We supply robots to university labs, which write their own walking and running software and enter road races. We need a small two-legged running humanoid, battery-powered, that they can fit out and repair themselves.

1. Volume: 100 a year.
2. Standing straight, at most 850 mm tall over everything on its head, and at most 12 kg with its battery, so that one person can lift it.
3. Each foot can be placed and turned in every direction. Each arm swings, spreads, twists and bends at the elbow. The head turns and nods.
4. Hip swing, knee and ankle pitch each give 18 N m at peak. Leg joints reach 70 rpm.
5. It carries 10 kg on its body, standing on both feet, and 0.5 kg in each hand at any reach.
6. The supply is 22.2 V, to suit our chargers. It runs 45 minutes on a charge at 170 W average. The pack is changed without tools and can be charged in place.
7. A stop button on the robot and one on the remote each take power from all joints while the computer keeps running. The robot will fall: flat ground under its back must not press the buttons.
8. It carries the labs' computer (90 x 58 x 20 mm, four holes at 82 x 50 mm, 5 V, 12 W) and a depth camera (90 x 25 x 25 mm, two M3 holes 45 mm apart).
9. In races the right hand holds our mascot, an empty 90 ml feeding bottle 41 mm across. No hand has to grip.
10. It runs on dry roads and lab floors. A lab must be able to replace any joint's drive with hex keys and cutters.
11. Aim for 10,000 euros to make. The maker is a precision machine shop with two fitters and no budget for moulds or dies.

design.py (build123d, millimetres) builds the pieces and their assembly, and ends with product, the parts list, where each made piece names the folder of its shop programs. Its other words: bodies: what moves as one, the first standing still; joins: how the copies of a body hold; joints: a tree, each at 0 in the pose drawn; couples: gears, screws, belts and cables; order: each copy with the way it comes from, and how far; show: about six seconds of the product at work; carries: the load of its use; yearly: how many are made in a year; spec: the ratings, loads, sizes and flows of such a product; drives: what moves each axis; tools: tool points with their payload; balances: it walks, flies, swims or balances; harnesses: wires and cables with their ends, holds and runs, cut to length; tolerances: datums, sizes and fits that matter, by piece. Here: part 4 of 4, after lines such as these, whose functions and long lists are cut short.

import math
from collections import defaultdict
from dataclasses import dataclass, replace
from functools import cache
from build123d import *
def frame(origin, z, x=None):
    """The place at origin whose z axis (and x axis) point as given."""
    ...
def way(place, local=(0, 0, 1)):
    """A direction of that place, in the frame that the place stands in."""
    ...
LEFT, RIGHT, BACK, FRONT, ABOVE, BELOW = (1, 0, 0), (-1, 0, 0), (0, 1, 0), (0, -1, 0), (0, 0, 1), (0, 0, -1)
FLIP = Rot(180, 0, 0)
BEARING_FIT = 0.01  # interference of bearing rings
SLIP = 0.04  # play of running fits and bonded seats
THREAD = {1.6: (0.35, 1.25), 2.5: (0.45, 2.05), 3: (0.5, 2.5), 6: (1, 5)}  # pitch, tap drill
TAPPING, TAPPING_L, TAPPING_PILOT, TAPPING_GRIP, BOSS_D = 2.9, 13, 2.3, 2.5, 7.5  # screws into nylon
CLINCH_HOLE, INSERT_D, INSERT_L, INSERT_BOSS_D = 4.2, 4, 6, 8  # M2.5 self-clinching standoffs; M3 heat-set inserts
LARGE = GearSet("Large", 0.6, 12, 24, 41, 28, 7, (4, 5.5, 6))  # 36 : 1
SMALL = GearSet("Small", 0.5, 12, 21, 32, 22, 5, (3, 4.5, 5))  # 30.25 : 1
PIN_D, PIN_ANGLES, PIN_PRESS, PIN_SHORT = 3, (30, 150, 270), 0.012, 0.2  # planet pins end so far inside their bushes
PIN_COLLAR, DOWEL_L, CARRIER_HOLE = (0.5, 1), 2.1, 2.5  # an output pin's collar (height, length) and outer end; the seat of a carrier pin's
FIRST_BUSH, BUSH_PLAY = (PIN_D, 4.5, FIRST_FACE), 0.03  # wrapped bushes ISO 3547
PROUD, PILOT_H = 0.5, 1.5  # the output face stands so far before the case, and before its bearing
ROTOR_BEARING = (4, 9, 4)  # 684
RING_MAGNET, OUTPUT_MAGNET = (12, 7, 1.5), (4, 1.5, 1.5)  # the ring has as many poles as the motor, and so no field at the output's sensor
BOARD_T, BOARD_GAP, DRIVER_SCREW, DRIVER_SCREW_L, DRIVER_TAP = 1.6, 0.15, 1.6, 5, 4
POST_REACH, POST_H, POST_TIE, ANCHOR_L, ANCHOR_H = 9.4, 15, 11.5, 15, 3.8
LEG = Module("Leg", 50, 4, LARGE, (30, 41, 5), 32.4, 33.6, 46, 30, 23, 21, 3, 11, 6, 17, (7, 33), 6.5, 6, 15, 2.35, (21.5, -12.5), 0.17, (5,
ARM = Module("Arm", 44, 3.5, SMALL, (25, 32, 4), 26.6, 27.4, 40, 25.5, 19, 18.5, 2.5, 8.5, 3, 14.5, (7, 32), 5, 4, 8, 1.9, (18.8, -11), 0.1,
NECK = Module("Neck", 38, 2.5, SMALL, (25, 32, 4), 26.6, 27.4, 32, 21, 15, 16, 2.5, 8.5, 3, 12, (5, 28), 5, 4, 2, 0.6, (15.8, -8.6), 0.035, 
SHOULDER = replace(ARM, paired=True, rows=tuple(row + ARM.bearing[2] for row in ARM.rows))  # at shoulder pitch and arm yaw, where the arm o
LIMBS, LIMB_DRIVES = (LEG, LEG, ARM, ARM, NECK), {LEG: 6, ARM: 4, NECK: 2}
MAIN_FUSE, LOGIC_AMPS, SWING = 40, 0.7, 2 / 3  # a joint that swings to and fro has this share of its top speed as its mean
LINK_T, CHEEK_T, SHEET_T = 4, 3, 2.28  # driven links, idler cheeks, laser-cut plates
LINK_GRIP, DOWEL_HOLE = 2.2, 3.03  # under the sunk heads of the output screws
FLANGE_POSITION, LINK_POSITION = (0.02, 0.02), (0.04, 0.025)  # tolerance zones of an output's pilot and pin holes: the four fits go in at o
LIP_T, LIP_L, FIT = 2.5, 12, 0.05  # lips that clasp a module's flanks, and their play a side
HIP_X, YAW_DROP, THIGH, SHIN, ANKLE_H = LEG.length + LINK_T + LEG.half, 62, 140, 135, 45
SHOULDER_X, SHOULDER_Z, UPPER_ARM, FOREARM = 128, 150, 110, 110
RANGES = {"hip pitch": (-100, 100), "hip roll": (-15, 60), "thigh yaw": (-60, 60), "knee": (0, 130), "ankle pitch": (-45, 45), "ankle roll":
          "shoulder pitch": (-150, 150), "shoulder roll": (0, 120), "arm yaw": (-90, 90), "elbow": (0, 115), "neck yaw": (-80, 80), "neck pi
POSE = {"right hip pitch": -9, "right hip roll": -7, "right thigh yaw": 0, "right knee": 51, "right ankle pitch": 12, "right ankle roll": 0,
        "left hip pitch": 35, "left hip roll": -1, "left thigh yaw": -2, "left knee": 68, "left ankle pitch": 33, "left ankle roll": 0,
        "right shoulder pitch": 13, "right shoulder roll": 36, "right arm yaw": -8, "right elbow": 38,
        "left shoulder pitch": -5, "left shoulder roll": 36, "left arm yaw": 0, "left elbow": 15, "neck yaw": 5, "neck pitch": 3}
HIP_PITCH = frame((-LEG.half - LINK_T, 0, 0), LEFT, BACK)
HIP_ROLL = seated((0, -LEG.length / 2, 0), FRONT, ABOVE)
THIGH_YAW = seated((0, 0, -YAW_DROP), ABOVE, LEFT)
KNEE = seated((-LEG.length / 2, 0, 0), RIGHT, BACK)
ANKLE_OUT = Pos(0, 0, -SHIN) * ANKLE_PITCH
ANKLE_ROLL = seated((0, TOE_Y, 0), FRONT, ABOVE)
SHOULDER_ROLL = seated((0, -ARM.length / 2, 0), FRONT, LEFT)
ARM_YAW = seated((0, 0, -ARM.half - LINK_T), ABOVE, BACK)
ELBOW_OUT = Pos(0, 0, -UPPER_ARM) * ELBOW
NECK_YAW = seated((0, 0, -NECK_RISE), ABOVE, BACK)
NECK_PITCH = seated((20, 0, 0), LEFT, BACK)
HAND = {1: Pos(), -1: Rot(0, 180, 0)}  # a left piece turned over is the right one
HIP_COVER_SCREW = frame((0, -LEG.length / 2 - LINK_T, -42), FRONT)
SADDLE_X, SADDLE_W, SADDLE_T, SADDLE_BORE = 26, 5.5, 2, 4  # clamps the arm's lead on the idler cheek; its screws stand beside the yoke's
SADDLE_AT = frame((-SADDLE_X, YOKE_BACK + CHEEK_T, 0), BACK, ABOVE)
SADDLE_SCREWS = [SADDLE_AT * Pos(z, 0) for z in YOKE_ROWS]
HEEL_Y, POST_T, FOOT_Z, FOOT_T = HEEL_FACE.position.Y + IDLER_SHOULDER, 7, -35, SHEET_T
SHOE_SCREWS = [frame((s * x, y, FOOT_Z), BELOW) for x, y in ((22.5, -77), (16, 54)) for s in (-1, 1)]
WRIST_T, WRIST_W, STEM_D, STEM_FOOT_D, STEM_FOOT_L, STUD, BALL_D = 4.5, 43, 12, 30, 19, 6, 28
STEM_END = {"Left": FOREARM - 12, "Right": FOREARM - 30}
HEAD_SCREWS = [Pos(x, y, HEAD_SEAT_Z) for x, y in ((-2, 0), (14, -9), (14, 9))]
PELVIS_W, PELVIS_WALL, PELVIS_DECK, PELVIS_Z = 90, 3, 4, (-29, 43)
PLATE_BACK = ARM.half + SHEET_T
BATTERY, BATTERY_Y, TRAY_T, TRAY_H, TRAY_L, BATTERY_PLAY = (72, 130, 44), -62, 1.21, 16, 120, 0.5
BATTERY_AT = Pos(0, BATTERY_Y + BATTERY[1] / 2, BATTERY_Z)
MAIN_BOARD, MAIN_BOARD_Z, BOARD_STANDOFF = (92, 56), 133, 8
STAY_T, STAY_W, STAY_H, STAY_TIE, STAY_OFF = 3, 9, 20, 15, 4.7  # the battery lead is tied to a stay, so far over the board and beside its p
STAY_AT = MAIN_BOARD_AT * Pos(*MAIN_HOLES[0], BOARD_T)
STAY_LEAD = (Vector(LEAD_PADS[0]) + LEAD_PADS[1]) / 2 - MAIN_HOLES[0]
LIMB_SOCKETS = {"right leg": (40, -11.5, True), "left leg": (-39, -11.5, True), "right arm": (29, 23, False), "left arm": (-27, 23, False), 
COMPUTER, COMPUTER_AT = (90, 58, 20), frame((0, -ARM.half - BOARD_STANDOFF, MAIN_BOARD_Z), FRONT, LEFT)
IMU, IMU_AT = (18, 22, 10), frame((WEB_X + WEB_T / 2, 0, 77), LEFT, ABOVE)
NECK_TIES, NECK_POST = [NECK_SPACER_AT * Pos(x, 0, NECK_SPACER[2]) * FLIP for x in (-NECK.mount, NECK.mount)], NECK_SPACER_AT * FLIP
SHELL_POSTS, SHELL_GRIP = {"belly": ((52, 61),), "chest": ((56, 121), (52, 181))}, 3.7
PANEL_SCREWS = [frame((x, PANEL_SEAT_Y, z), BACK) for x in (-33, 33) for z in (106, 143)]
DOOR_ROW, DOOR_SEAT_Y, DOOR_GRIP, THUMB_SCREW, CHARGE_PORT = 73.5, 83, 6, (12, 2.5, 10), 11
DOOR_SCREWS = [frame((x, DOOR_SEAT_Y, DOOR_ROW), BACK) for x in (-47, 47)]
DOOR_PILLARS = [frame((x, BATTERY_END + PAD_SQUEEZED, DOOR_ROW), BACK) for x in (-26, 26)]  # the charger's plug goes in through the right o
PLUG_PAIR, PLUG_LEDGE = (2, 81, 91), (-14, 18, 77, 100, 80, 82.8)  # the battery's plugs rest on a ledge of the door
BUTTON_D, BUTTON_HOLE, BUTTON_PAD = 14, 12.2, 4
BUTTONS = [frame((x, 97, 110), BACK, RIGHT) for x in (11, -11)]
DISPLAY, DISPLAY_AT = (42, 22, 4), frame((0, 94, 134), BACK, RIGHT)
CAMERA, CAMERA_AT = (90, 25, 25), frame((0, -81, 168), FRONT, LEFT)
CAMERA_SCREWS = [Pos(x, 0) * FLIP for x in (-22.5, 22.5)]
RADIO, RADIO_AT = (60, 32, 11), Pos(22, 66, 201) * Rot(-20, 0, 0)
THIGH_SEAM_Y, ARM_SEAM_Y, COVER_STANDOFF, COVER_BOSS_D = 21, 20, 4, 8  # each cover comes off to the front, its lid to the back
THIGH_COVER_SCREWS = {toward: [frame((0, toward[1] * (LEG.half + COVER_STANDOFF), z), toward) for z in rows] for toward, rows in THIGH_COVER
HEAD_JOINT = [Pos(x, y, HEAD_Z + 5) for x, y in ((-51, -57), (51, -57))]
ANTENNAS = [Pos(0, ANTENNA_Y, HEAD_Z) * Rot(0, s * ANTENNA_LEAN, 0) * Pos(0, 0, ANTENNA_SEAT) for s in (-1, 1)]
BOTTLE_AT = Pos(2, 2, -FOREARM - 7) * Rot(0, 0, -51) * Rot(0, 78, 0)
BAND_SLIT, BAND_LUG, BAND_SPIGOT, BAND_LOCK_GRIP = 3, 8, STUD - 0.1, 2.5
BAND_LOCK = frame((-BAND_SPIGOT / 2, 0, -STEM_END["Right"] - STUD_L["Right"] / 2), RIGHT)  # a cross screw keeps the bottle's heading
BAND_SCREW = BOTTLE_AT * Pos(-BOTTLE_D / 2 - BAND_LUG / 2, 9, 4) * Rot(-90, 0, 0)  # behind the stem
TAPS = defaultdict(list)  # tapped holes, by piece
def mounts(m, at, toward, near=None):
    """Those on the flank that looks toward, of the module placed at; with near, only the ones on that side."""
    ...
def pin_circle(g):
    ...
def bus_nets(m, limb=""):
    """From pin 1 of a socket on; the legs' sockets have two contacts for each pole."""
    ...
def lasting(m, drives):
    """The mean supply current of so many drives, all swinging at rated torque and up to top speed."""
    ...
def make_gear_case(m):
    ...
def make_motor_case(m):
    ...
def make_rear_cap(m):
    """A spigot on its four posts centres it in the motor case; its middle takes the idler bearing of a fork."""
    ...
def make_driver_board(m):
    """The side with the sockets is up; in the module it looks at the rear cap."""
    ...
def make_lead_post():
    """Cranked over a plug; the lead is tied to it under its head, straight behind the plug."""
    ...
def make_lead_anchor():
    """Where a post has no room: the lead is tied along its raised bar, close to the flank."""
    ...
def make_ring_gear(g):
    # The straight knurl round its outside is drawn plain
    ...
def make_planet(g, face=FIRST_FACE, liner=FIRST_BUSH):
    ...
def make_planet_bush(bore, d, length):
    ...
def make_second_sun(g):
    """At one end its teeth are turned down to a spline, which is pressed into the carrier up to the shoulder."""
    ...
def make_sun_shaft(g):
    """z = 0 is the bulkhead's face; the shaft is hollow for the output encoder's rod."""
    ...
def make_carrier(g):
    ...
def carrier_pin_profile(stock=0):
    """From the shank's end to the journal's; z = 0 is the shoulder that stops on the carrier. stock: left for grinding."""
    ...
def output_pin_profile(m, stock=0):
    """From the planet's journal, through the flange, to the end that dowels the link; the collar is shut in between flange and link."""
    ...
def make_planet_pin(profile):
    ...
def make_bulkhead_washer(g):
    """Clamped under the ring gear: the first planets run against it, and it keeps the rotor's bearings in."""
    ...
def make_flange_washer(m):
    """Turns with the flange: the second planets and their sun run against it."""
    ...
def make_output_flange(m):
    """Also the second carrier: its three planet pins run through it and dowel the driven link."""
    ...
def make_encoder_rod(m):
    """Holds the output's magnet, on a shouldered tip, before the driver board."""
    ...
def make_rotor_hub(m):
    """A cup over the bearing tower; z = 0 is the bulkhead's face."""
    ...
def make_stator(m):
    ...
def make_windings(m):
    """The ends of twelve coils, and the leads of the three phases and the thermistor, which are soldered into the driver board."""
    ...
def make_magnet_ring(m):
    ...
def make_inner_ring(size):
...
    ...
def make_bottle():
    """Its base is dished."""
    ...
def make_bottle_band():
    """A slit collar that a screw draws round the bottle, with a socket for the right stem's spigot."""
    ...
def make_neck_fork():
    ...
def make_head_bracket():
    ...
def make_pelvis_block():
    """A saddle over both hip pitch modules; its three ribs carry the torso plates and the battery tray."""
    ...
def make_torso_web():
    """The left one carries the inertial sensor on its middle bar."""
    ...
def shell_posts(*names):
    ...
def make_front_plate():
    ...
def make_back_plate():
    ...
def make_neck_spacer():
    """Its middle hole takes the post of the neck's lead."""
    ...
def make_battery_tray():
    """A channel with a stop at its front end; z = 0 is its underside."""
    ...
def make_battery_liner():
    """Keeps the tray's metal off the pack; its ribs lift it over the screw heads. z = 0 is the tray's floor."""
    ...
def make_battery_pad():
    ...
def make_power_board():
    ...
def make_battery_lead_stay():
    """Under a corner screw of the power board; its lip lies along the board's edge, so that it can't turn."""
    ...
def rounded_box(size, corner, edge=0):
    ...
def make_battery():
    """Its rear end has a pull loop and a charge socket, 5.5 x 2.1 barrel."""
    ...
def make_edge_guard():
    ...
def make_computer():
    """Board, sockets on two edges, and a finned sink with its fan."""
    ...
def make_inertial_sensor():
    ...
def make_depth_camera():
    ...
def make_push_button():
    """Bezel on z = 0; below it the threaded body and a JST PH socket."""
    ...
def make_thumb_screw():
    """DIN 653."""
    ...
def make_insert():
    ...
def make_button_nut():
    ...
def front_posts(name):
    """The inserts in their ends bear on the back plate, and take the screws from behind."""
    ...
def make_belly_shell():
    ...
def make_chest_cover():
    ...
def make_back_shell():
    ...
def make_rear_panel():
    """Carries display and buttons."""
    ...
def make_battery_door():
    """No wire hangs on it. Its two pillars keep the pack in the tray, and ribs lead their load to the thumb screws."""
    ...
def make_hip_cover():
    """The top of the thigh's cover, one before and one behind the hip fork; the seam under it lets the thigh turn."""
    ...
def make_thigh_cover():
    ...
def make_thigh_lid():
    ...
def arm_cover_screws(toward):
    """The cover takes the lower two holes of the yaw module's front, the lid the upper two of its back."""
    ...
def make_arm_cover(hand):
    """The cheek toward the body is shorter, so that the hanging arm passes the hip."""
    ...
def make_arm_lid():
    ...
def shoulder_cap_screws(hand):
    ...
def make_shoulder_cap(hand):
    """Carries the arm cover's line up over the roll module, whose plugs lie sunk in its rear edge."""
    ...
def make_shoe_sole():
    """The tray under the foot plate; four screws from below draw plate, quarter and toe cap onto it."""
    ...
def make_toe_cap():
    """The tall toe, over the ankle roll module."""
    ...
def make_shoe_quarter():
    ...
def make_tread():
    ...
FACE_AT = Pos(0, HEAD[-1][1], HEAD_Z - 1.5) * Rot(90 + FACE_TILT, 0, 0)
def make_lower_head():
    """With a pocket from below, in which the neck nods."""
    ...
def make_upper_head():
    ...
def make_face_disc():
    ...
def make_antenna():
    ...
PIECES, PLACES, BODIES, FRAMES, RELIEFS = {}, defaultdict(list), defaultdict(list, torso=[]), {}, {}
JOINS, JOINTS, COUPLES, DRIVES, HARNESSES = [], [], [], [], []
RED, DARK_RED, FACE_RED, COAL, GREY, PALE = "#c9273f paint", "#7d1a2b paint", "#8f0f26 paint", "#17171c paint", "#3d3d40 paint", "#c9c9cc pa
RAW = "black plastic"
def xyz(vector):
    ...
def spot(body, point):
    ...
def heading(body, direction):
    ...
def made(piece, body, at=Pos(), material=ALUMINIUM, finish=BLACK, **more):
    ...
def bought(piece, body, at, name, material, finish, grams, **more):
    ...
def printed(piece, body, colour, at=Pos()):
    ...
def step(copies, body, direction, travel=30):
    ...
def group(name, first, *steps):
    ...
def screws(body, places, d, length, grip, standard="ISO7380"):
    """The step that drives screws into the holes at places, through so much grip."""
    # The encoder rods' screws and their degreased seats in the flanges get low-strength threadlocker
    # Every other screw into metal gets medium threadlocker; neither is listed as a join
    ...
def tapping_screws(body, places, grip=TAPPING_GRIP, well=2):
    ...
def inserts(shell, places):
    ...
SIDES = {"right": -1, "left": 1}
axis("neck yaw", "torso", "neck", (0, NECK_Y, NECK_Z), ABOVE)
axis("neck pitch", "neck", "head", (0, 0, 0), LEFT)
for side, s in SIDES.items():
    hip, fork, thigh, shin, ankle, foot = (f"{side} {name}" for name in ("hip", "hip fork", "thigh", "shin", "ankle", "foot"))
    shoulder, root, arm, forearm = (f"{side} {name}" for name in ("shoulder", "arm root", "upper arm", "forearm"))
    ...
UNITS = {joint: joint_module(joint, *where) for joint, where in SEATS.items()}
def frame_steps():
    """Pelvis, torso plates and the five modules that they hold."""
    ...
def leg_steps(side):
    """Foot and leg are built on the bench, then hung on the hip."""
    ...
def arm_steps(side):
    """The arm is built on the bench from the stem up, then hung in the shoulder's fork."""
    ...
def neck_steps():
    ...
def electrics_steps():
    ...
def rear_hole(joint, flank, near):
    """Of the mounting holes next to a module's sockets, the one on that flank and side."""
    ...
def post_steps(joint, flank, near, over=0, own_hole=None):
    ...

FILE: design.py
def other_mounts(joint, flank, near):
    """The holes of that flank but the one that takes a strain relief."""
    return [hole for hole in mounts(UNITS[joint].m, UNITS[joint].at, flank) if hole.position != rear_hole(joint, flank, near)]


def lead_post_steps():
    """The posts reach over the plugs, and so go on after them."""
    posts = [("neck yaw", BACK, RIGHT, SHEET_T, NECK_POST.position)]
    for side, s in SIDES.items():
        posts += [(f"{side} hip pitch", BACK, BELOW, PELVIS_WALL + FIT), (f"{side} hip roll", ABOVE, (s, 0, 0)),
                  (f"{side} shoulder pitch", ABOVE, FRONT), (f"{side} arm yaw", BACK, LEFT), (f"{side} arm yaw", BACK, RIGHT)]
    return [one for where in posts for one in post_steps(*where)]


def saddle_steps(side):
    shoulder, hand = f"{side} shoulder", HAND[SIDES[side]]
    return [step(printed("Lead saddle", shoulder, RAW, hand * SADDLE_AT), shoulder, BACK, 8), screws(shoulder, [hand * p for p in SADDLE_SCREWS], 2.5, 5, SADDLE_T)]


def limb_cover_steps(side):
    """They go onto the finished, wired limbs, and come off again with the limbs in place."""
    fork, thigh, root, arm = (f"{side} {name}" for name in ("hip fork", "thigh", "arm root", "upper arm"))
    steps = [step(printed(f"{side.capitalize()} shoulder cap", root, COAL), root, (SIDES[side], 0, 0), 15), screws(root, shoulder_cap_screws(SIDES[side]), 2.5, 6, 2.5)]
    for turn in (Pos(), Rot(0, 0, 180)):
        steps += [step(printed("Hip cover", fork, DARK_RED, turn), fork, way(turn, FRONT), 40), screws(fork, [turn * HIP_COVER_SCREW], 2.5, 6, 3)]
    return steps + [step(printed("Thigh cover", thigh, DARK_RED), thigh, FRONT, 55), screws(thigh, THIGH_COVER_SCREWS[FRONT], 2.5, 5, 1.6),
                    step(printed("Thigh lid", thigh, DARK_RED), thigh, BACK, 15), screws(thigh, THIGH_COVER_SCREWS[BACK], 2.5, 5, 1.6),
                    step(printed(f"{side.capitalize()} arm cover", arm, RED), arm, FRONT, 50), screws(arm, arm_cover_screws(FRONT), 2.5, 6, 3),
                    step(printed("Arm lid", arm, RED), arm, BACK, 15), screws(arm, arm_cover_screws(BACK), 2.5, 8, 4)]


def cover_steps():
    """Shells, head, shoes and what the hands carry."""
    t, h = "torso", "head"
    chest, belly, back, panel = printed("Chest cover", t, DARK_RED), printed("Belly shell", t, COAL), printed("Back shell", t, COAL), printed("Rear panel", t, COAL)
    radio = bought("Radio", t, RADIO_AT, "remote control and stop receiver 2.4 GHz, UART and a fail-safe relay contact, 5 V 0.5 W", "ABS", "#d8dce6 plastic", 20)
    display = bought("Display", t, DISPLAY_AT, "OLED display module 42 x 22, I2C, 3.3 V 0.1 W", "glass", "#b9c2c4 plastic", 6)
    thread = {"d": 12, "pitch": 0.75, "from": [0, 0, 0]}
    buttons = [bought(piece, t, p, f"latching metal push button 12 mm, normally {rest}, 36 V 2 A", "stainless steel 304", "steel", 7, threads=[{"male": True, **thread, "to": [0, 0, -16]}])
               for piece, rest, p in zip(("Push button", "Stop button"), ("open", "closed"), BUTTONS)]
    door, pads = printed("Battery door", t, COAL), [made("Battery pad", t, p * FLIP, "foam", "black foam") for p in DOOR_PILLARS]
    thumb_screws = [bought("Thumb screw", t, p * Pos(0, 0, DOOR_GRIP), "knurled thumb screw M3 x 10, low, head 12 x 2.5", "steel", "blackened steel", 2.7,
                           threads=[{"male": True, "d": 3, "pitch": THREAD[3][0], "from": [0, 0, 0], "to": [0, 0, -THUMB_SCREW[2]]}]) for p in DOOR_SCREWS]
    nuts = [bought("Button nut", t, p * Pos(0, 0, -BUTTON_PAD), "panel nut M12x0.75", "brass", "nickel", 1, threads=[{"male": False, **thread, "to": [0, 0, -2]}]) for p in BUTTONS]
    lower, upper, face = printed("Lower head", h, GREY), printed("Upper head", h, GREY), printed("Face disc", h, FACE_RED, FACE_AT)
    JOINS.extend([*pair, "glue"] for pair in ((radio, back), (display, panel), (face, lower), *((pad, door) for pad in pads)))
    steps = [group("belly", belly, inserts(belly, front_posts("belly"))),
             group("chest", chest, inserts(chest, front_posts("chest")), step(bought("Depth camera", t, CAMERA_AT, "stereo depth camera 90 x 25 x 25, USB-C, 5 V 2 W", "aluminium", "#3a2a32 paint", 72), t, FRONT),
                   screws(t, [CAMERA_AT * p for p in CAMERA_SCREWS], 3, 6, 2.5)),
             group("back", back, inserts(back, PANEL_SCREWS + DOOR_SCREWS), step(radio, t, way(RADIO_AT))),
             group("panel", panel, step(display, t, BACK), step(buttons, t, BACK), step(nuts, t, FRONT)),
             step("@belly", t, FRONT, 110), step("@chest", t, FRONT, 110), step("@back", t, BACK, 110),
             screws(t, [frame((x, PLATE_BACK, z), BACK) for x, z in shell_posts()], 3, 12, SHELL_GRIP, "ISO4762") | {"travel": 90},
             step("@panel", t, BACK, 50), screws(t, PANEL_SCREWS, 3, 8, 2.5) | {"travel": 20},
             group("door", door, step(pads, t, FRONT)), step("@door", t, BACK, 50), step(thumb_screws, t, BACK, 12),
             group("crown", upper, *(one for p in ANTENNAS for one in (step(printed("Antenna", h, COAL, p), h, way(p)), tapping_screws(h, [p * FLIP], 3.5)))),
             step(lower, h, ABOVE), screws(h, HEAD_SCREWS, 3, 6, 2), step("@crown", h, ABOVE), tapping_screws(h, HEAD_JOINT, well=50), step(face, h, way(FACE_AT))]
    for side in SIDES:
        foot = f"{side} foot"
        sole, tread = printed("Shoe sole", foot, COAL), made("Tread", foot, Pos(0, 0, -ANKLE_H), "rubber NR", "black rubber")
        JOINS.append([tread, sole, "glue"])
        steps += [step(printed("Shoe quarter", foot, PALE), foot, BACK, 120), step(printed("Toe cap", foot, COAL), foot, FRONT, 50), step(sole, foot, BELOW),
                  tapping_screws(foot, SHOE_SCREWS, FOOT_T + 1.8), step(tread, foot, BELOW)]
    ball = bought("Ball", "left forearm", Pos(0, 0, -FOREARM), f"rubber ball knob {BALL_D} with M{STUD} insert", "rubber", "black rubber", 15,
                  threads=[{"male": False, "d": STUD, "pitch": THREAD[STUD][0], "from": [0, 0, FOREARM - STEM_END["Left"]], "to": [0, 0, 0]}])
    band = printed("Bottle band", "right forearm", DARK_RED)
    bottle = bought("Bottle", "right forearm", BOTTLE_AT, "baby bottle 90 ml, empty", "PP", "white plastic", 28)
    JOINS.append([bottle, band, "clamp"])
    return steps + [step(ball, "left forearm", BELOW), step(band, "right forearm", BELOW), screws("right forearm", [BAND_LOCK], 3, 12, BAND_LOCK_GRIP),
                    step(bottle, "right forearm", -way(BOTTLE_AT), 90), tapping_screws("right forearm", [BAND_SCREW], BAND_SLIT + TAPPING_GRIP)]


ORDER = [*(one for unit in UNITS.values() for one in unit.steps), *frame_steps(), *leg_steps("right"), *leg_steps("left"),
         *arm_steps("right"), *arm_steps("left"), *neck_steps(), *electrics_steps(), *lead_post_steps(), *saddle_steps("right"), *saddle_steps("left"),
         *limb_cover_steps("right"), *limb_cover_steps("left"), *cover_steps()]


# ---------------------------------------------------------------- wiring
# BAT 22.2 V, 40 A blade fuse (30.5 A with all 22 drives at their rating): battery, XT60 pair behind the door, main switch Q1, Q4 (power button). The pack is charged through its own socket.
# VM 22.2 V: switch Q2, Q5, which is on only while the stop button, the receiver's fail-safe contact and the controller's Q3 all conduct.
# Then a fuse in a holder and a CAN FD bus for each limb; mean current, current with all its drives at top speed at once, and fuse:
# J2, J3 legs 9.4, 14.1 and 15 A; J4, J5 arms 5.1, 7.6 and 8 A; J6 neck 0.8, 1.2 and 2 A.
# Each module's driver board feeds its motor (15 A peak in the phases, 8 in the neck), reads both angle sensors and the windings' thermistor, and hands VM and CAN on to the next module.
# It backs off when the windings run hot, and when VM goes it shorts the motor's phases from a stored charge.
# +5V, 4 A converter ahead of the stop switch: computer with its fan (J7); the camera hangs on the computer's USB.
# +5VS, from +5V through a 0.5 A resettable fuse: inertial sensor (J9), radio (J10).
# +3V3, 0.6 A: bus controller and display (J11). No joint has a brake.
def socket(joint, toward=None):
    """Of a module's two sockets the one that lies toward; without, the third on the far flank."""
    unit = UNITS[joint]
    return {"board": unit.board, "ref": "J3" if toward is None else "J1" if way(unit.at, LEFT).dot(Vector(toward)) > 0 else "J2"}


def main_socket(ref):
    return {"board": "Power board-1", "ref": ref, "keyed": "by the lead's length and a label"}


def port(copy, by, place, at, out, **more):
    """An end on a bought unit in the torso; at and out are in the unit's frame."""
    return {"on": copy, "by": by, "at": spot("torso", (place * Pos(at)).position), "out": heading("torso", way(place, out)), "row": heading("torso", way(place, LEFT)), **more}


def copy_of(piece, body):
    return next(copy for copy in BODIES[body] if piece in (copy, copy.rpartition("-")[0]))


def tape(piece, body, at, along):
    return {"by": "tape", "on": copy_of(piece, body), "at": spot(body, at), "along": heading(body, along)}


def tie(piece, body, at, along):
    return {"tie": copy_of(piece, body), "at": spot(body, at), "along": heading(body, along)}


def post(joint, near):
    """The tie on the post behind that plug."""
    (copy, place), unit = RELIEFS[joint, near], UNITS[joint]
    return tie(copy, unit.body, (place * Pos(POST_REACH + (2.9 if unit.m is LEG else 2.1), 0, POST_TIE)).position, way(place)) | {"after": copy}


def anchor(joint, at, along):
    """The tie on a module's anchor."""
    return tie(RELIEFS[joint, None][0], UNITS[joint].body, at, along)


def harness(name, after, a, b, route, **more):
    """One run from a to b; route lists lengths, points as (body, x, y, z), and ties."""
    holds = {f"tie {k}": item for k, item in enumerate(route) if isinstance(item, dict)}
    via = [f"tie {k}" if isinstance(item, dict) else spot(item[0], item[1:]) if isinstance(item, tuple) else item for k, item in enumerate(route)]
    run = {"via": ["a", *via, "b"], **{word: more.pop(word) for word in ("cover", "dressed") if word in more}}
    HARNESSES.append({"name": name, "after": after, "ends": {"a": a, "b": b}, "holds": holds, "runs": [run], **more})


def pin_to_pin(*cores):
    return [[core[0], f"a.{pin}", f"b.{pin}", *core[1:]] for pin, core in enumerate(cores, 1) if core]


def bus(joint, a, b, drives, *route, limb="", after="Battery-1", **more):
    """Supply wires for so many drives, which bear the limb's fuse, and a twisted CAN pair, from the power board's channel limb or from the module before."""
    m = UNITS[joint].m
    nets = [net if source == net else f"{source}>{net}" for source, net in zip(bus_nets(m, limb), bus_nets(m))]
    poles, gauge = nets.count("GND"), "AWG20" if m is LEG else "AWG22"
    supply = [(net, f"{gauge} silicone {'black' if net == 'GND' else 'red'}", lasting(m, drives) / poles) for net in nets[:-2]]
    pair = [(net, f"AWG26 silicone twisted pair {colour}", 0.05) for net, colour in zip(nets[-2:], ("grey", "blue"))]
    harness(joint.capitalize(), after, a, b, route, wires=pin_to_pin(*supply, *pair), **more)


T = "torso"
for side, s in SIDES.items():
    hip, fork, thigh, shin, ankle = (f"{side} {name}" for name in ("hip", "hip fork", "thigh", "shin", "ankle"))
    shoulder, root, arm, forearm = (f"{side} {name}" for name in ("shoulder", "arm root", "upper arm", "forearm"))
    pitch, roll, yaw, knee, ankle_pitch, ankle_roll, lift, spread, twist, elbow = (f"{side} {name}" for name in list(RANGES)[:10])
    on_bench = copy_of("Idler shin", shin)
    leg_bus, arm_bus = (list(LIMB_SOCKETS).index(f"{side} {limb}") + 1 for limb in ("leg", "arm"))
    bus(pitch, main_socket(f"J{leg_bus + 1}"), socket(pitch, ABOVE), 6, 80, (T, s * 42, 58, 114), (T, s * 42, 46, 85), tape("Battery tray", T, (s * 41.6, 42, 62), BELOW), 85, (T, s * 26, 40, 45), (T, s * 10, 43, 20),
        limb=leg_bus, cover="braid")
    bus(roll, socket(pitch, BELOW), socket(roll, (s, 0, 0)), 5, 11.6, post(pitch, BELOW), 180, (T, s * 16, 54, -12), (T, s * 45, 64, 0), (T, s * 75, 60, 26), post(roll, (s, 0, 0)), 8.6, cover="grey braid")
    hung = {"after": copy_of("Hip cheek", fork)}
    bus(yaw, socket(roll) | hung, socket(yaw, FRONT), 4, 24, anchor(roll, (s * 7, 3, -31.5), FRONT) | hung, 102 + 12 * s, (fork, 8, -14, -42), (fork, 27, -2, -54),
        anchor(yaw, (30.5, -9.5, -87), (0, 0.4, 1)), 22, after=on_bench, cover="twisted")
    bus(knee, socket(yaw, BACK), socket(knee, ABOVE), 3, 56, (thigh, 31.5, 12, -106), (thigh, 28, 17, -111), (thigh, 22, 19, -112), (thigh, 18, 24, -113), (thigh, 18, 29, -118), (thigh, 19, 35, -127), after=on_bench, dressed=True)
    bus(ankle_pitch, socket(knee, BELOW), socket(ankle_pitch, BACK), 2, 25, anchor(knee, (-0.5, 33.7, -154.5), RIGHT), 80, (thigh, -13, 32, -165), (shin, -6, 18, -48), tie("Driven shin", shin, (-4, 13, -63), BELOW),
        74, (shin, -10, 22, -82), (ankle, -14, 14, 38), anchor(ankle_pitch, (-0.5, 14.5, 31.5), LEFT), 25, cover="braid")
    bus(ankle_roll, socket(ankle_pitch, FRONT), socket(ankle_roll, LEFT), 1, 36, (ankle, 13, -20, 36), after=copy_of("Toe post", f"{side} foot"), dressed=True)
    bus(lift, main_socket(f"J{arm_bus + 1}"), socket(lift, BACK), 4, 86, (T, s * 29, 57, 168), (T, s * 31, 38, 184), (T, s * 32, 15, 188), limb=arm_bus, cover="twisted")
    cap = copy_of(f"{side.capitalize()} shoulder cap", root)
    upper_tie, lower_tie = (tie(cap, root, (s * 32, 27, z), BACK) | {"after": cap} for z in (6.1, -6.1))
    saddle = {"by": copy_of("Lead saddle", shoulder), "at": spot(shoulder, (HAND[s] * SADDLE_AT * Pos(0, 0, SADDLE_BORE / 2)).position), "along": heading(shoulder, (s, 0, 0))}
    bus(spread, socket(lift, FRONT), socket(spread, ABOVE), 3, 6.6, post(lift, FRONT), 154, (T, s * 42, -6, 195), (T, s * 64, 0, 190), (T, s * 80, 18, 170), (T, s * 80, 36, 156),
        saddle, 74, (shoulder, 0, 36, 4), upper_tie, 13.2, cover="braid")
    bus(twist, socket(spread, BELOW), socket(twist, RIGHT), 2, 13.2, lower_tie, 142, (root, s * 22, 44, -12), (arm, 0, 48, -34), (arm, -6, 46, -62), post(twist, RIGHT), 6.6, cover="braid")
    bus(elbow, socket(twist, LEFT), socket(elbow, BACK), 1, 6.6, post(twist, LEFT), 96, (arm, 6, 46, -78), (arm, -8, 34, -88), (forearm, -12, 20, 28), anchor(elbow, (0, 13, 27.9), LEFT), 24, cover="braid")
bus("neck yaw", main_socket("J6"), socket("neck yaw", LEFT), 2, 58, (T, 2, 57, 163), (T, 6, 42, 168), limb=5, cover="twisted")
bus("neck pitch", socket("neck yaw", RIGHT), socket("neck pitch", BELOW), 1, 15.1, post("neck yaw", RIGHT), 112, (T, -12, 51, 173), (T, -10, 52, 188), (T, -14, 27, 197),
    anchor("neck pitch", (-17.5, 27, -18), ABOVE), 16, cover="braid")

FINE = [f"AWG28 silicone {colour}" for colour in ("red", "white", "green", "black", "yellow", "orange")]
MAIN_AMPS = round(sum(lasting(m, LIMB_DRIVES[m]) for m in LIMBS) + LOGIC_AMPS, 1)
MAINS = pin_to_pin(("GND", "AWG12 silicone black", MAIN_AMPS), ("BAT", "AWG12 silicone red", MAIN_AMPS))
PAIR = {"by": "XT60", "at": spot(T, PLUG_PAIR), "row": ABOVE, "mm2": 3.5, "amps": 35}  # XT60H, in the doorway, where both hands reach it
harness("Pack lead", "Battery-1", PAIR | {"out": RIGHT, "mates": "Battery lead.b"}, port("Battery-1", "lead", BATTERY_AT, (-30, BATTERY[1] / 2, 35), BACK, pitch=4.8, row=ABOVE), [26], wires=MAINS)
harness("Battery lead", "Battery-1", {"board": "Power board-1", "ref": "J1"}, PAIR | {"out": LEFT, "mates": "Pack lead.a"},
        [13, tie("Battery lead stay", T, (STAY_AT * Pos(STAY_LEAD + (0, 0, STAY_TIE))).position, BACK), 88, (T, 34, 60, 110), (T, 54, 66, 102), (T, 42, 78, 92)], wires=MAINS)
harness("Computer supply", "Battery-1", main_socket("J7"), port("Computer-1", "JST XH 2", COMPUTER_AT, (24, COMPUTER[1] / 2, 5), BACK), [128, (T, 18, 50, 164), (T, 23, 20, 181), (T, 23, -24, 182)],
        wires=pin_to_pin(("+5V", "AWG22 silicone red", 2.8), ("GND", "AWG22 silicone black", 2.8)), cover="twisted")
harness("Computer link", "Battery-1", main_socket("J8"), port("Computer-1", "JST GH 4", COMPUTER_AT, (-24, COMPUTER[1] / 2, 5), BACK), [122, (T, -16, 47, 164), (T, -23, 20, 180), (T, -23, -24, 181)],
        wires=pin_to_pin(None, *zip(("USB_N", "USB_P", "GND"), FINE[1:])), cover="twisted")

harness("Camera cable", "Battery-1", port("Computer-1", "USB-C", COMPUTER_AT, (-COMPUTER[0] / 2, 0, 3.3), RIGHT, row=ABOVE),
        port("Depth camera-1", "USB-C", CAMERA_AT, (0, 0, 0), BELOW, row=ABOVE, exit=RIGHT), [130, (T, -80, -34, 148), (T, -62, -43, 163), (T, -35, -57, 168)], cables=[{"kind": "USB cable", "d": 3.2, "from": "a", "to": "b", "amps": 0.5}])
for name, ref, end, nets, route in (
        ("Sensor lead", "J9", port("Inertial sensor-1", "lead", IMU_AT, (4, 0, IMU[2]), ABOVE, pitch=1.25), ("+5VS", "IMU_TX", "IMU_RX", "GND"),
         [60, (T, 48, 46, 138), tape("Back plate", T, (58, PLATE_BACK + 1.3, 106), (1, 0, -2)), 45, (T, 66, 16, 92)]),
        ("Radio lead", "J10", port("Radio-1", "JST GH 6", RADIO_AT, (0, 0, 0), BELOW), ("+5VS", "RADIO_TX", "RADIO_RX", "GND", "REMOTE", "ARMED"), [132, (T, -38, 66, 153), (T, 0, 70, 172)]),
        ("Display lead", "J11", port("Display-1", "JST GH 4", DISPLAY_AT, (0, 0, 0), BELOW, keyed="by a label"), ("+3V3", "SCL", "SDA", "GND"), [105, (T, -5, 55, 141), (T, 28, 70, 141)])):
    harness(name, "Battery-1", main_socket(ref), end, route, wires=pin_to_pin(*zip(nets, FINE, (0.1, 0.01, 0.01, 0.1, 0.01, 0.01))), cover="twisted")
HARNESSES.append({"name": "Button leads", "after": "Battery-1",
                  "ends": {"board": main_socket("J12")} | {name: port(copy, "JST PH 2", p, (0, 0, -20), BELOW, keyed="by a label")
                                                           for name, copy, p in zip(("power", "stop"), ("Push button-1", "Stop button-1"), BUTTONS)},
                  "holds": {"fork": {"at": spot(T, (-20, 55, 124)), "along": BACK}}, "runs": [["board", 16, "fork"], ["fork", 80, spot(T, (5, 62, 135)), "power"], ["fork", 75, spot(T, (-40, 68, 130)), "stop"]],
                  "wires": [[net, f"board.{pin}", end, size] for pin, (net, end, size) in enumerate(zip(("POWER", "GND", "STOP", "REMOTE"), ("power.1", "power.2", "stop.1", "stop.2"), FINE), 1)]})


def stride(swing, stance, seconds=0.55, **more):
    angles = {name.replace("left", "{0}").replace("right", "{1}").format(swing, stance): angle for name, angle in POSE.items()}
    angles |= {f"{swing} shoulder pitch": -25, f"{stance} shoulder pitch": 35, f"{swing} elbow": 30, f"{stance} elbow": 70, f"{stance} ankle roll": 7, f"{swing} thigh yaw": 8}
    return moved(angles | {name.replace("_", " "): angle for name, angle in more.items()}, seconds)


def passing(swing, stance):
    return moved({f"{swing} hip pitch": 30, f"{swing} knee": 118, f"{swing} ankle pitch": 20, f"{swing} hip roll": 4, f"{swing} ankle roll": 0, f"{swing} shoulder pitch": 5,
                  f"{stance} hip pitch": 12, f"{stance} knee": 25, f"{stance} ankle pitch": 5, f"{stance} thigh yaw": 0, f"{stance} shoulder pitch": 5}, 0.45)


def moved(angles, seconds):
    return {"move": {name: angle - POSE[name] for name, angle in angles.items()}, "seconds": seconds}


SHOW = [passing("right", "left"), stride("right", "left", neck_yaw=35), passing("left", "right"), stride("left", "right", neck_yaw=-10, left_arm_yaw=20),
        passing("right", "left"), stride("right", "left"), passing("left", "right"),
        stride("left", "right", 1, right_shoulder_pitch=95, right_shoulder_roll=20, right_arm_yaw=-30, right_elbow=60, neck_yaw=-30, neck_pitch=12), moved(POSE, 1)]


# ---------------------------------------------------------------- close tolerances
def output_fits(m, outs, zones, pilot_d, hole_d, hole_z):
    """An output's pilot and its three pin holes are held in position as one pattern."""
    pilots = [{"at": xyz((out * Pos(pilot_d / 2, 0, -PILOT_H / 2)).position), "position": zones[0]} for out in outs]
    holes = [{"at": xyz((out * p * Pos(0, 0, hole_z)).position), "d": hole_d, "position": zones[1]} for out in outs for p in pin_circle(m.gears)]
    return {"general": "ISO 2768-mK", "features": pilots + holes}


DRIVEN_LINKS = {"Hip bracket": (LEG, HIP_PITCH), "Hip fork": (LEG, HIP_ROLL, THIGH_YAW), "Driven shin": (LEG, KNEE, ANKLE_OUT), "Toe post": (LEG, ANKLE_ROLL),
                "Shoulder hub": (ARM, Pos()), "Driven shoulder cheek": (ARM, SHOULDER_ROLL), "Arm bracket": (ARM, ARM_YAW), "Driven elbow cheek": (ARM, ELBOW_OUT),
                "Neck fork": (NECK, NECK_YAW), "Head bracket": (NECK, NECK_PITCH)}
TOLERANCES = {piece: output_fits(m, outs, LINK_POSITION, m.bearing[0] + SLIP, DOWEL_HOLE, DOWEL_L / 2) for piece, (m, *outs) in DRIVEN_LINKS.items()}
TOLERANCES |= {f"{m.output_name} output flange": output_fits(m, [Pos()], FLANGE_POSITION, m.bearing[0] + BEARING_FIT, m.gears.pin_seat, m.ring_z) for m in (LEG, ARM, SHOULDER)}


def copies(piece, shape):
    if piece in TAPS:
        PIECES[piece]["threads"] = TAPS[piece]
    return [place * shape for place in PLACES[piece]]


if __name__ == "__main__":
    assembly = Compound(children=[
        *copies("Neck gear case", make_gear_case(NECK)),  # Neck gear case
        *copies("Neck motor case", make_motor_case(NECK)),  # Neck motor case
        *copies("Neck rear cap", make_rear_cap(NECK)),  # Neck rear cap
        *copies("Neck driver board", make_driver_board(NECK)),  # Neck driver board
        *copies("Small ring gear", make_ring_gear(SMALL)),  # Small ring gear
        *copies("Small output bearing outer ring", make_outer_ring(ARM.bearing)),  # Small output bearing outer ring
        *copies("Small output bearing inner ring", make_inner_ring(ARM.bearing)),  # Small output bearing inner ring
        *copies("Small output flange", make_output_flange(ARM)),  # Small output flange
        *copies("Small output pin", make_planet_pin(output_pin_profile(ARM))),  # Small output pin
        *copies("Small flange washer", make_flange_washer(ARM)),  # Small flange washer
        *copies("Small bulkhead washer", make_bulkhead_washer(SMALL)),  # Small bulkhead washer
        *copies("Small carrier", make_carrier(SMALL)),  # Small carrier
        *copies("Small second sun", make_second_sun(SMALL)),  # Small second sun
        *copies("Carrier pin", make_planet_pin(carrier_pin_profile())),  # Carrier pin
        *copies("Small sun shaft", make_sun_shaft(SMALL)),  # Small sun shaft
        *copies("Neck rotor hub", make_rotor_hub(NECK)),  # Neck rotor hub
        *copies("Rotor bearing outer ring", make_outer_ring(ROTOR_BEARING)),  # Rotor bearing outer ring
        *copies("Rotor bearing inner ring", make_inner_ring(ROTOR_BEARING)),  # Rotor bearing inner ring
        *copies("Neck stator", make_stator(NECK)),  # Neck stator
        *copies("Neck windings", make_windings(NECK)),  # Neck windings
        *copies("Neck magnet ring", make_magnet_ring(NECK)),  # Neck magnet ring
        *copies("Rotor encoder magnet", make_washer(*RING_MAGNET)),  # Rotor encoder magnet
        *copies("Small encoder rod", make_encoder_rod(ARM)),  # Small encoder rod
        *copies("Output encoder magnet", make_washer(*OUTPUT_MAGNET)),  # Output encoder magnet
        *copies("Small planet", make_planet(SMALL)),  # Small planet
        *copies("Planet bush", make_planet_bush(*FIRST_BUSH)),  # Planet bush
        *copies("Small second planet", make_planet(SMALL, SMALL.face, SMALL.bush)),  # Small second planet
        *copies("Small second planet bush", make_planet_bush(*SMALL.bush)),  # Small second planet bush
        *copies("Cap screw M1.6x5", make_screw("ISO4762", DRIVER_SCREW, DRIVER_SCREW_L)),  # Cap screw M1.6x5
        *copies("Cap screw M2.5x30", make_screw("ISO4762", 2.5, 30)),  # Cap screw M2.5x30
        *copies("Leg gear case", make_gear_case(LEG)),  # Leg gear case
        *copies("Leg motor case", make_motor_case(LEG)),  # Leg motor case
        *copies("Leg rear cap", make_rear_cap(LEG)),  # Leg rear cap
        *copies("Leg driver board", make_driver_board(LEG)),  # Leg driver board
        *copies("Large ring gear", make_ring_gear(LARGE)),  # Large ring gear
        *copies("Large output bearing outer ring", make_outer_ring(LEG.bearing)),  # Large output bearing outer ring
        *copies("Large output bearing inner ring", make_inner_ring(LEG.bearing)),  # Large output bearing inner ring
        *copies("Large output flange", make_output_flange(LEG)),  # Large output flange
        *copies("Large output pin", make_planet_pin(output_pin_profile(LEG))),  # Large output pin
        *copies("Large flange washer", make_flange_washer(LEG)),  # Large flange washer
        *copies("Large bulkhead washer", make_bulkhead_washer(LARGE)),  # Large bulkhead washer
        *copies("Large encoder rod", make_encoder_rod(LEG)),  # Large encoder rod
        *copies("Large carrier", make_carrier(LARGE)),  # Large carrier
        *copies("Large second sun", make_second_sun(LARGE)),  # Large second sun
        *copies("Large sun shaft", make_sun_shaft(LARGE)),  # Large sun shaft
        *copies("Leg rotor hub", make_rotor_hub(LEG)),  # Leg rotor hub
        *copies("Leg stator", make_stator(LEG)),  # Leg stator
        *copies("Leg windings", make_windings(LEG)),  # Leg windings
        *copies("Leg magnet ring", make_magnet_ring(LEG)),  # Leg magnet ring
        *copies("Large planet", make_planet(LARGE)),  # Large planet
        *copies("Large second planet", make_planet(LARGE, LARGE.face, LARGE.bush)),  # Large second planet
        *copies("Large second planet bush", make_planet_bush(*LARGE.bush)),  # Large second planet bush
        *copies("Arm gear case", make_gear_case(ARM)),  # Arm gear case
        *copies("Arm motor case", make_motor_case(ARM)),  # Arm motor case
        *copies("Arm rear cap", make_rear_cap(ARM)),  # Arm rear cap
        *copies("Arm driver board", make_driver_board(ARM)),  # Arm driver board
        *copies("Arm rotor hub", make_rotor_hub(ARM)),  # Arm rotor hub
        *copies("Arm stator", make_stator(ARM)),  # Arm stator
        *copies("Arm windings", make_windings(ARM)),  # Arm windings
        *copies("Arm magnet ring", make_magnet_ring(ARM)),  # Arm magnet ring
        *copies("Shoulder gear case", make_gear_case(SHOULDER)),  # Shoulder gear case
        *copies("Shoulder output flange", make_output_flange(SHOULDER)),  # Shoulder output flange
        *copies("Shoulder output pin", make_planet_pin(output_pin_profile(SHOULDER))),  # Shoulder output pin
        *copies("Shoulder encoder rod", make_encoder_rod(SHOULDER)),  # Shoulder encoder rod
        *copies("Front plate", make_front_plate()),  # Front plate
        *copies("Back plate", make_back_plate()),  # Back plate
        *copies("Lead anchor", make_lead_anchor()),  # Lead anchor
        *copies("Lead post", make_lead_post()),  # Lead post
        *copies("Lead saddle", make_lead_saddle()),  # Lead saddle
        *copies("Battery lead stay", make_battery_lead_stay()),  # Battery lead stay
        *copies("Neck spacer", make_neck_spacer()),  # Neck spacer
        *copies("Cap screw M2.5x12", make_screw("ISO4762", 2.5, 12)),  # Cap screw M2.5x12
        *copies("Torso web", make_torso_web()),  # Torso web
        *copies("Battery liner", make_battery_liner()),  # Battery liner
        *copies("Edge guard", make_edge_guard()),  # Edge guard
        *copies("Standoff M2.5x8", make_washer(CLINCH_HOLE, 2.5, BOARD_STANDOFF)),  # Standoff M2.5x8
        *copies("Pelvis block", make_pelvis_block()),  # Pelvis block
        *copies("Button screw M3x8", make_screw("ISO7380", 3, 8)),  # Button screw M3x8
        *copies("Battery tray", make_battery_tray()),  # Battery tray
        *copies("Button screw M3x6", make_screw("ISO7380", 3, 6)),  # Button screw M3x6
        *copies("Battery pad", make_battery_pad()),  # Battery pad
        *copies("Button screw M2.5x6", make_screw("ISO7380", 2.5, 6)),  # Button screw M2.5x6
        *copies("Heel post", make_heel_post()),  # Heel post
        *copies("Driven shin", make_driven_shin()),  # Driven shin
        *copies("Idler bearing outer ring", make_outer_ring(ARM.idler)),  # Idler bearing outer ring
        *copies("Idler bearing inner ring", make_inner_ring(ARM.idler)),  # Idler bearing inner ring
        *copies("Leg idler bearing outer ring", make_outer_ring(LEG.idler)),  # Leg idler bearing outer ring
        *copies("Leg idler bearing inner ring", make_inner_ring(LEG.idler)),  # Leg idler bearing inner ring
        *copies("Thigh plate", make_thigh_plate()),  # Thigh plate
        *copies("Shin dowel", make_pin(PIN_D, 12)),  # Shin dowel
        *copies("Ankle bracket", make_ankle_bracket()),  # Ankle bracket
        *copies("Toe post", make_toe_post()),  # Toe post
        *copies("Button screw M3x10", make_screw("ISO7380", 3, 10)),  # Button screw M3x10
        *copies("Foot plate", make_foot_plate()),  # Foot plate
        *copies("Standoff M2.5x4", make_washer(CLINCH_HOLE, 2.5, COVER_STANDOFF)),  # Standoff M2.5x4
        *copies("Idler shin", make_idler_shin()),  # Idler shin
        *copies("Cap screw M3x12", make_screw("ISO4762", 3, 12)),  # Cap screw M3x12
        *copies("Hip fork", make_hip_fork()),  # Hip fork
        *copies("Button screw M3x12", make_screw("ISO7380", 3, 12)),  # Button screw M3x12
        *copies("Hip bracket", make_hip_bracket()),  # Hip bracket
        *copies("Hip cheek", make_hip_cheek()),  # Hip cheek
        *copies("Forearm plate", make_forearm_plate()),  # Forearm plate
        *copies("Right stem", make_stem("Right")),  # Right stem
        *copies("Button screw M2.5x8", make_screw("ISO7380", 2.5, 8)),  # Button screw M2.5x8
        *copies("Driven elbow cheek", make_driven_elbow_cheek()),  # Driven elbow cheek
        *copies("Idler elbow cheek", make_idler_elbow_cheek()),  # Idler elbow cheek
        *copies("Arm bracket", make_arm_bracket()),  # Arm bracket
        *copies("Driven shoulder cheek", make_driven_shoulder_cheek()),  # Driven shoulder cheek
        *copies("Shoulder hub", make_shoulder_hub()),  # Shoulder hub
        *copies("Cap screw M2.5x25", make_screw("ISO4762", 2.5, 25)),  # Cap screw M2.5x25
        *copies("Idler shoulder cheek", make_idler_shoulder_cheek()),  # Idler shoulder cheek
        *copies("Left stem", make_stem("Left")),  # Left stem
        *copies("Neck fork", make_neck_fork()),  # Neck fork
        *copies("Head bracket", make_head_bracket()),  # Head bracket
        *copies("Power board", make_power_board()),  # Power board
        *copies("Computer", make_computer()),  # Computer
        *copies("Inertial sensor", make_inertial_sensor()),  # Inertial sensor
        *copies("Battery", make_battery()),  # Battery
        *copies("Right shoulder cap", make_shoulder_cap(-1)),  # Right shoulder cap
        *copies("Hip cover", make_hip_cover()),  # Hip cover
        *copies("Thigh cover", make_thigh_cover()),  # Thigh cover
        *copies("Button screw M2.5x5", make_screw("ISO7380", 2.5, 5)),  # Button screw M2.5x5
        *copies("Thigh lid", make_thigh_lid()),  # Thigh lid
        *copies("Right arm cover", make_arm_cover(-1)),  # Right arm cover
        *copies("Arm lid", make_arm_lid()),  # Arm lid
        *copies("Left shoulder cap", make_shoulder_cap(1)),  # Left shoulder cap
        *copies("Left arm cover", make_arm_cover(1)),  # Left arm cover
        *copies("Chest cover", make_chest_cover()),  # Chest cover
        *copies("Back shell", make_back_shell()),  # Back shell
        *copies("Rear panel", make_rear_panel()),  # Rear panel
        *copies("Radio", rounded_box(RADIO, 6, 3)),  # Radio
        *copies("Display", rounded_box(DISPLAY, 1)),  # Display
        *copies("Push button", make_push_button()),  # Push button
        *copies("Stop button", make_push_button()),  # Stop button
        *copies("Battery door", make_battery_door()),  # Battery door
        *copies("Thumb screw", make_thumb_screw()),  # Thumb screw
        *copies("Button nut", make_button_nut()),  # Button nut
        *copies("Lower head", make_lower_head()),  # Lower head
        *copies("Upper head", make_upper_head()),  # Upper head
        *copies("Face disc", make_face_disc()),  # Face disc
        *copies("Depth camera", make_depth_camera()),  # Depth camera
        *copies("Insert", make_insert()),  # Insert
        *copies("Belly shell", make_belly_shell()),  # Belly shell
        *copies("Antenna", make_antenna()),  # Antenna
        *copies("Shoe sole", make_shoe_sole()),  # Shoe sole
        *copies("Tread", make_tread()),  # Tread
        *copies("Shoe quarter", make_shoe_quarter()),  # Shoe quarter
        *copies("Toe cap", make_toe_cap()),  # Toe cap
        *copies("Tapping screw 2.9x13", make_screw("TAPPING", TAPPING, TAPPING_L)),  # Tapping screw 2.9x13
        *copies("Ball", make_ball()),  # Ball
        *copies("Bottle band", make_bottle_band()),  # Bottle band
        *copies("Bottle", make_bottle()),  # Bottle
    ])

product = {
    "name": "Small running humanoid", "yearly": 100, "balances": True,
    "pieces": PIECES, "bodies": BODIES, "joins": JOINS, "joints": JOINTS, "couples": COUPLES, "drives": DRIVES, "harnesses": HARNESSES, "order": ORDER, "show": SHOW,
    "tolerances": TOLERANCES,
    "tools": [{"on": copy, "at": spot(f"{side} forearm", (0, 0, -FOREARM)), "payload_kg": 0.5} for side, copy in (("left", "Ball-1"), ("right", "Bottle band-1"))],
    "carries": [{"on": ["Pelvis block-1"], "newtons": 98}],
    "spec": {"grams": 10150, "volts": 22.2, "watts": 170, "run_hours": 0.75,
             "loads": [{"joint": f"left {name}", "newton_metres": LEG.rating[1]} for name in ("hip pitch", "knee", "ankle pitch")]},
}
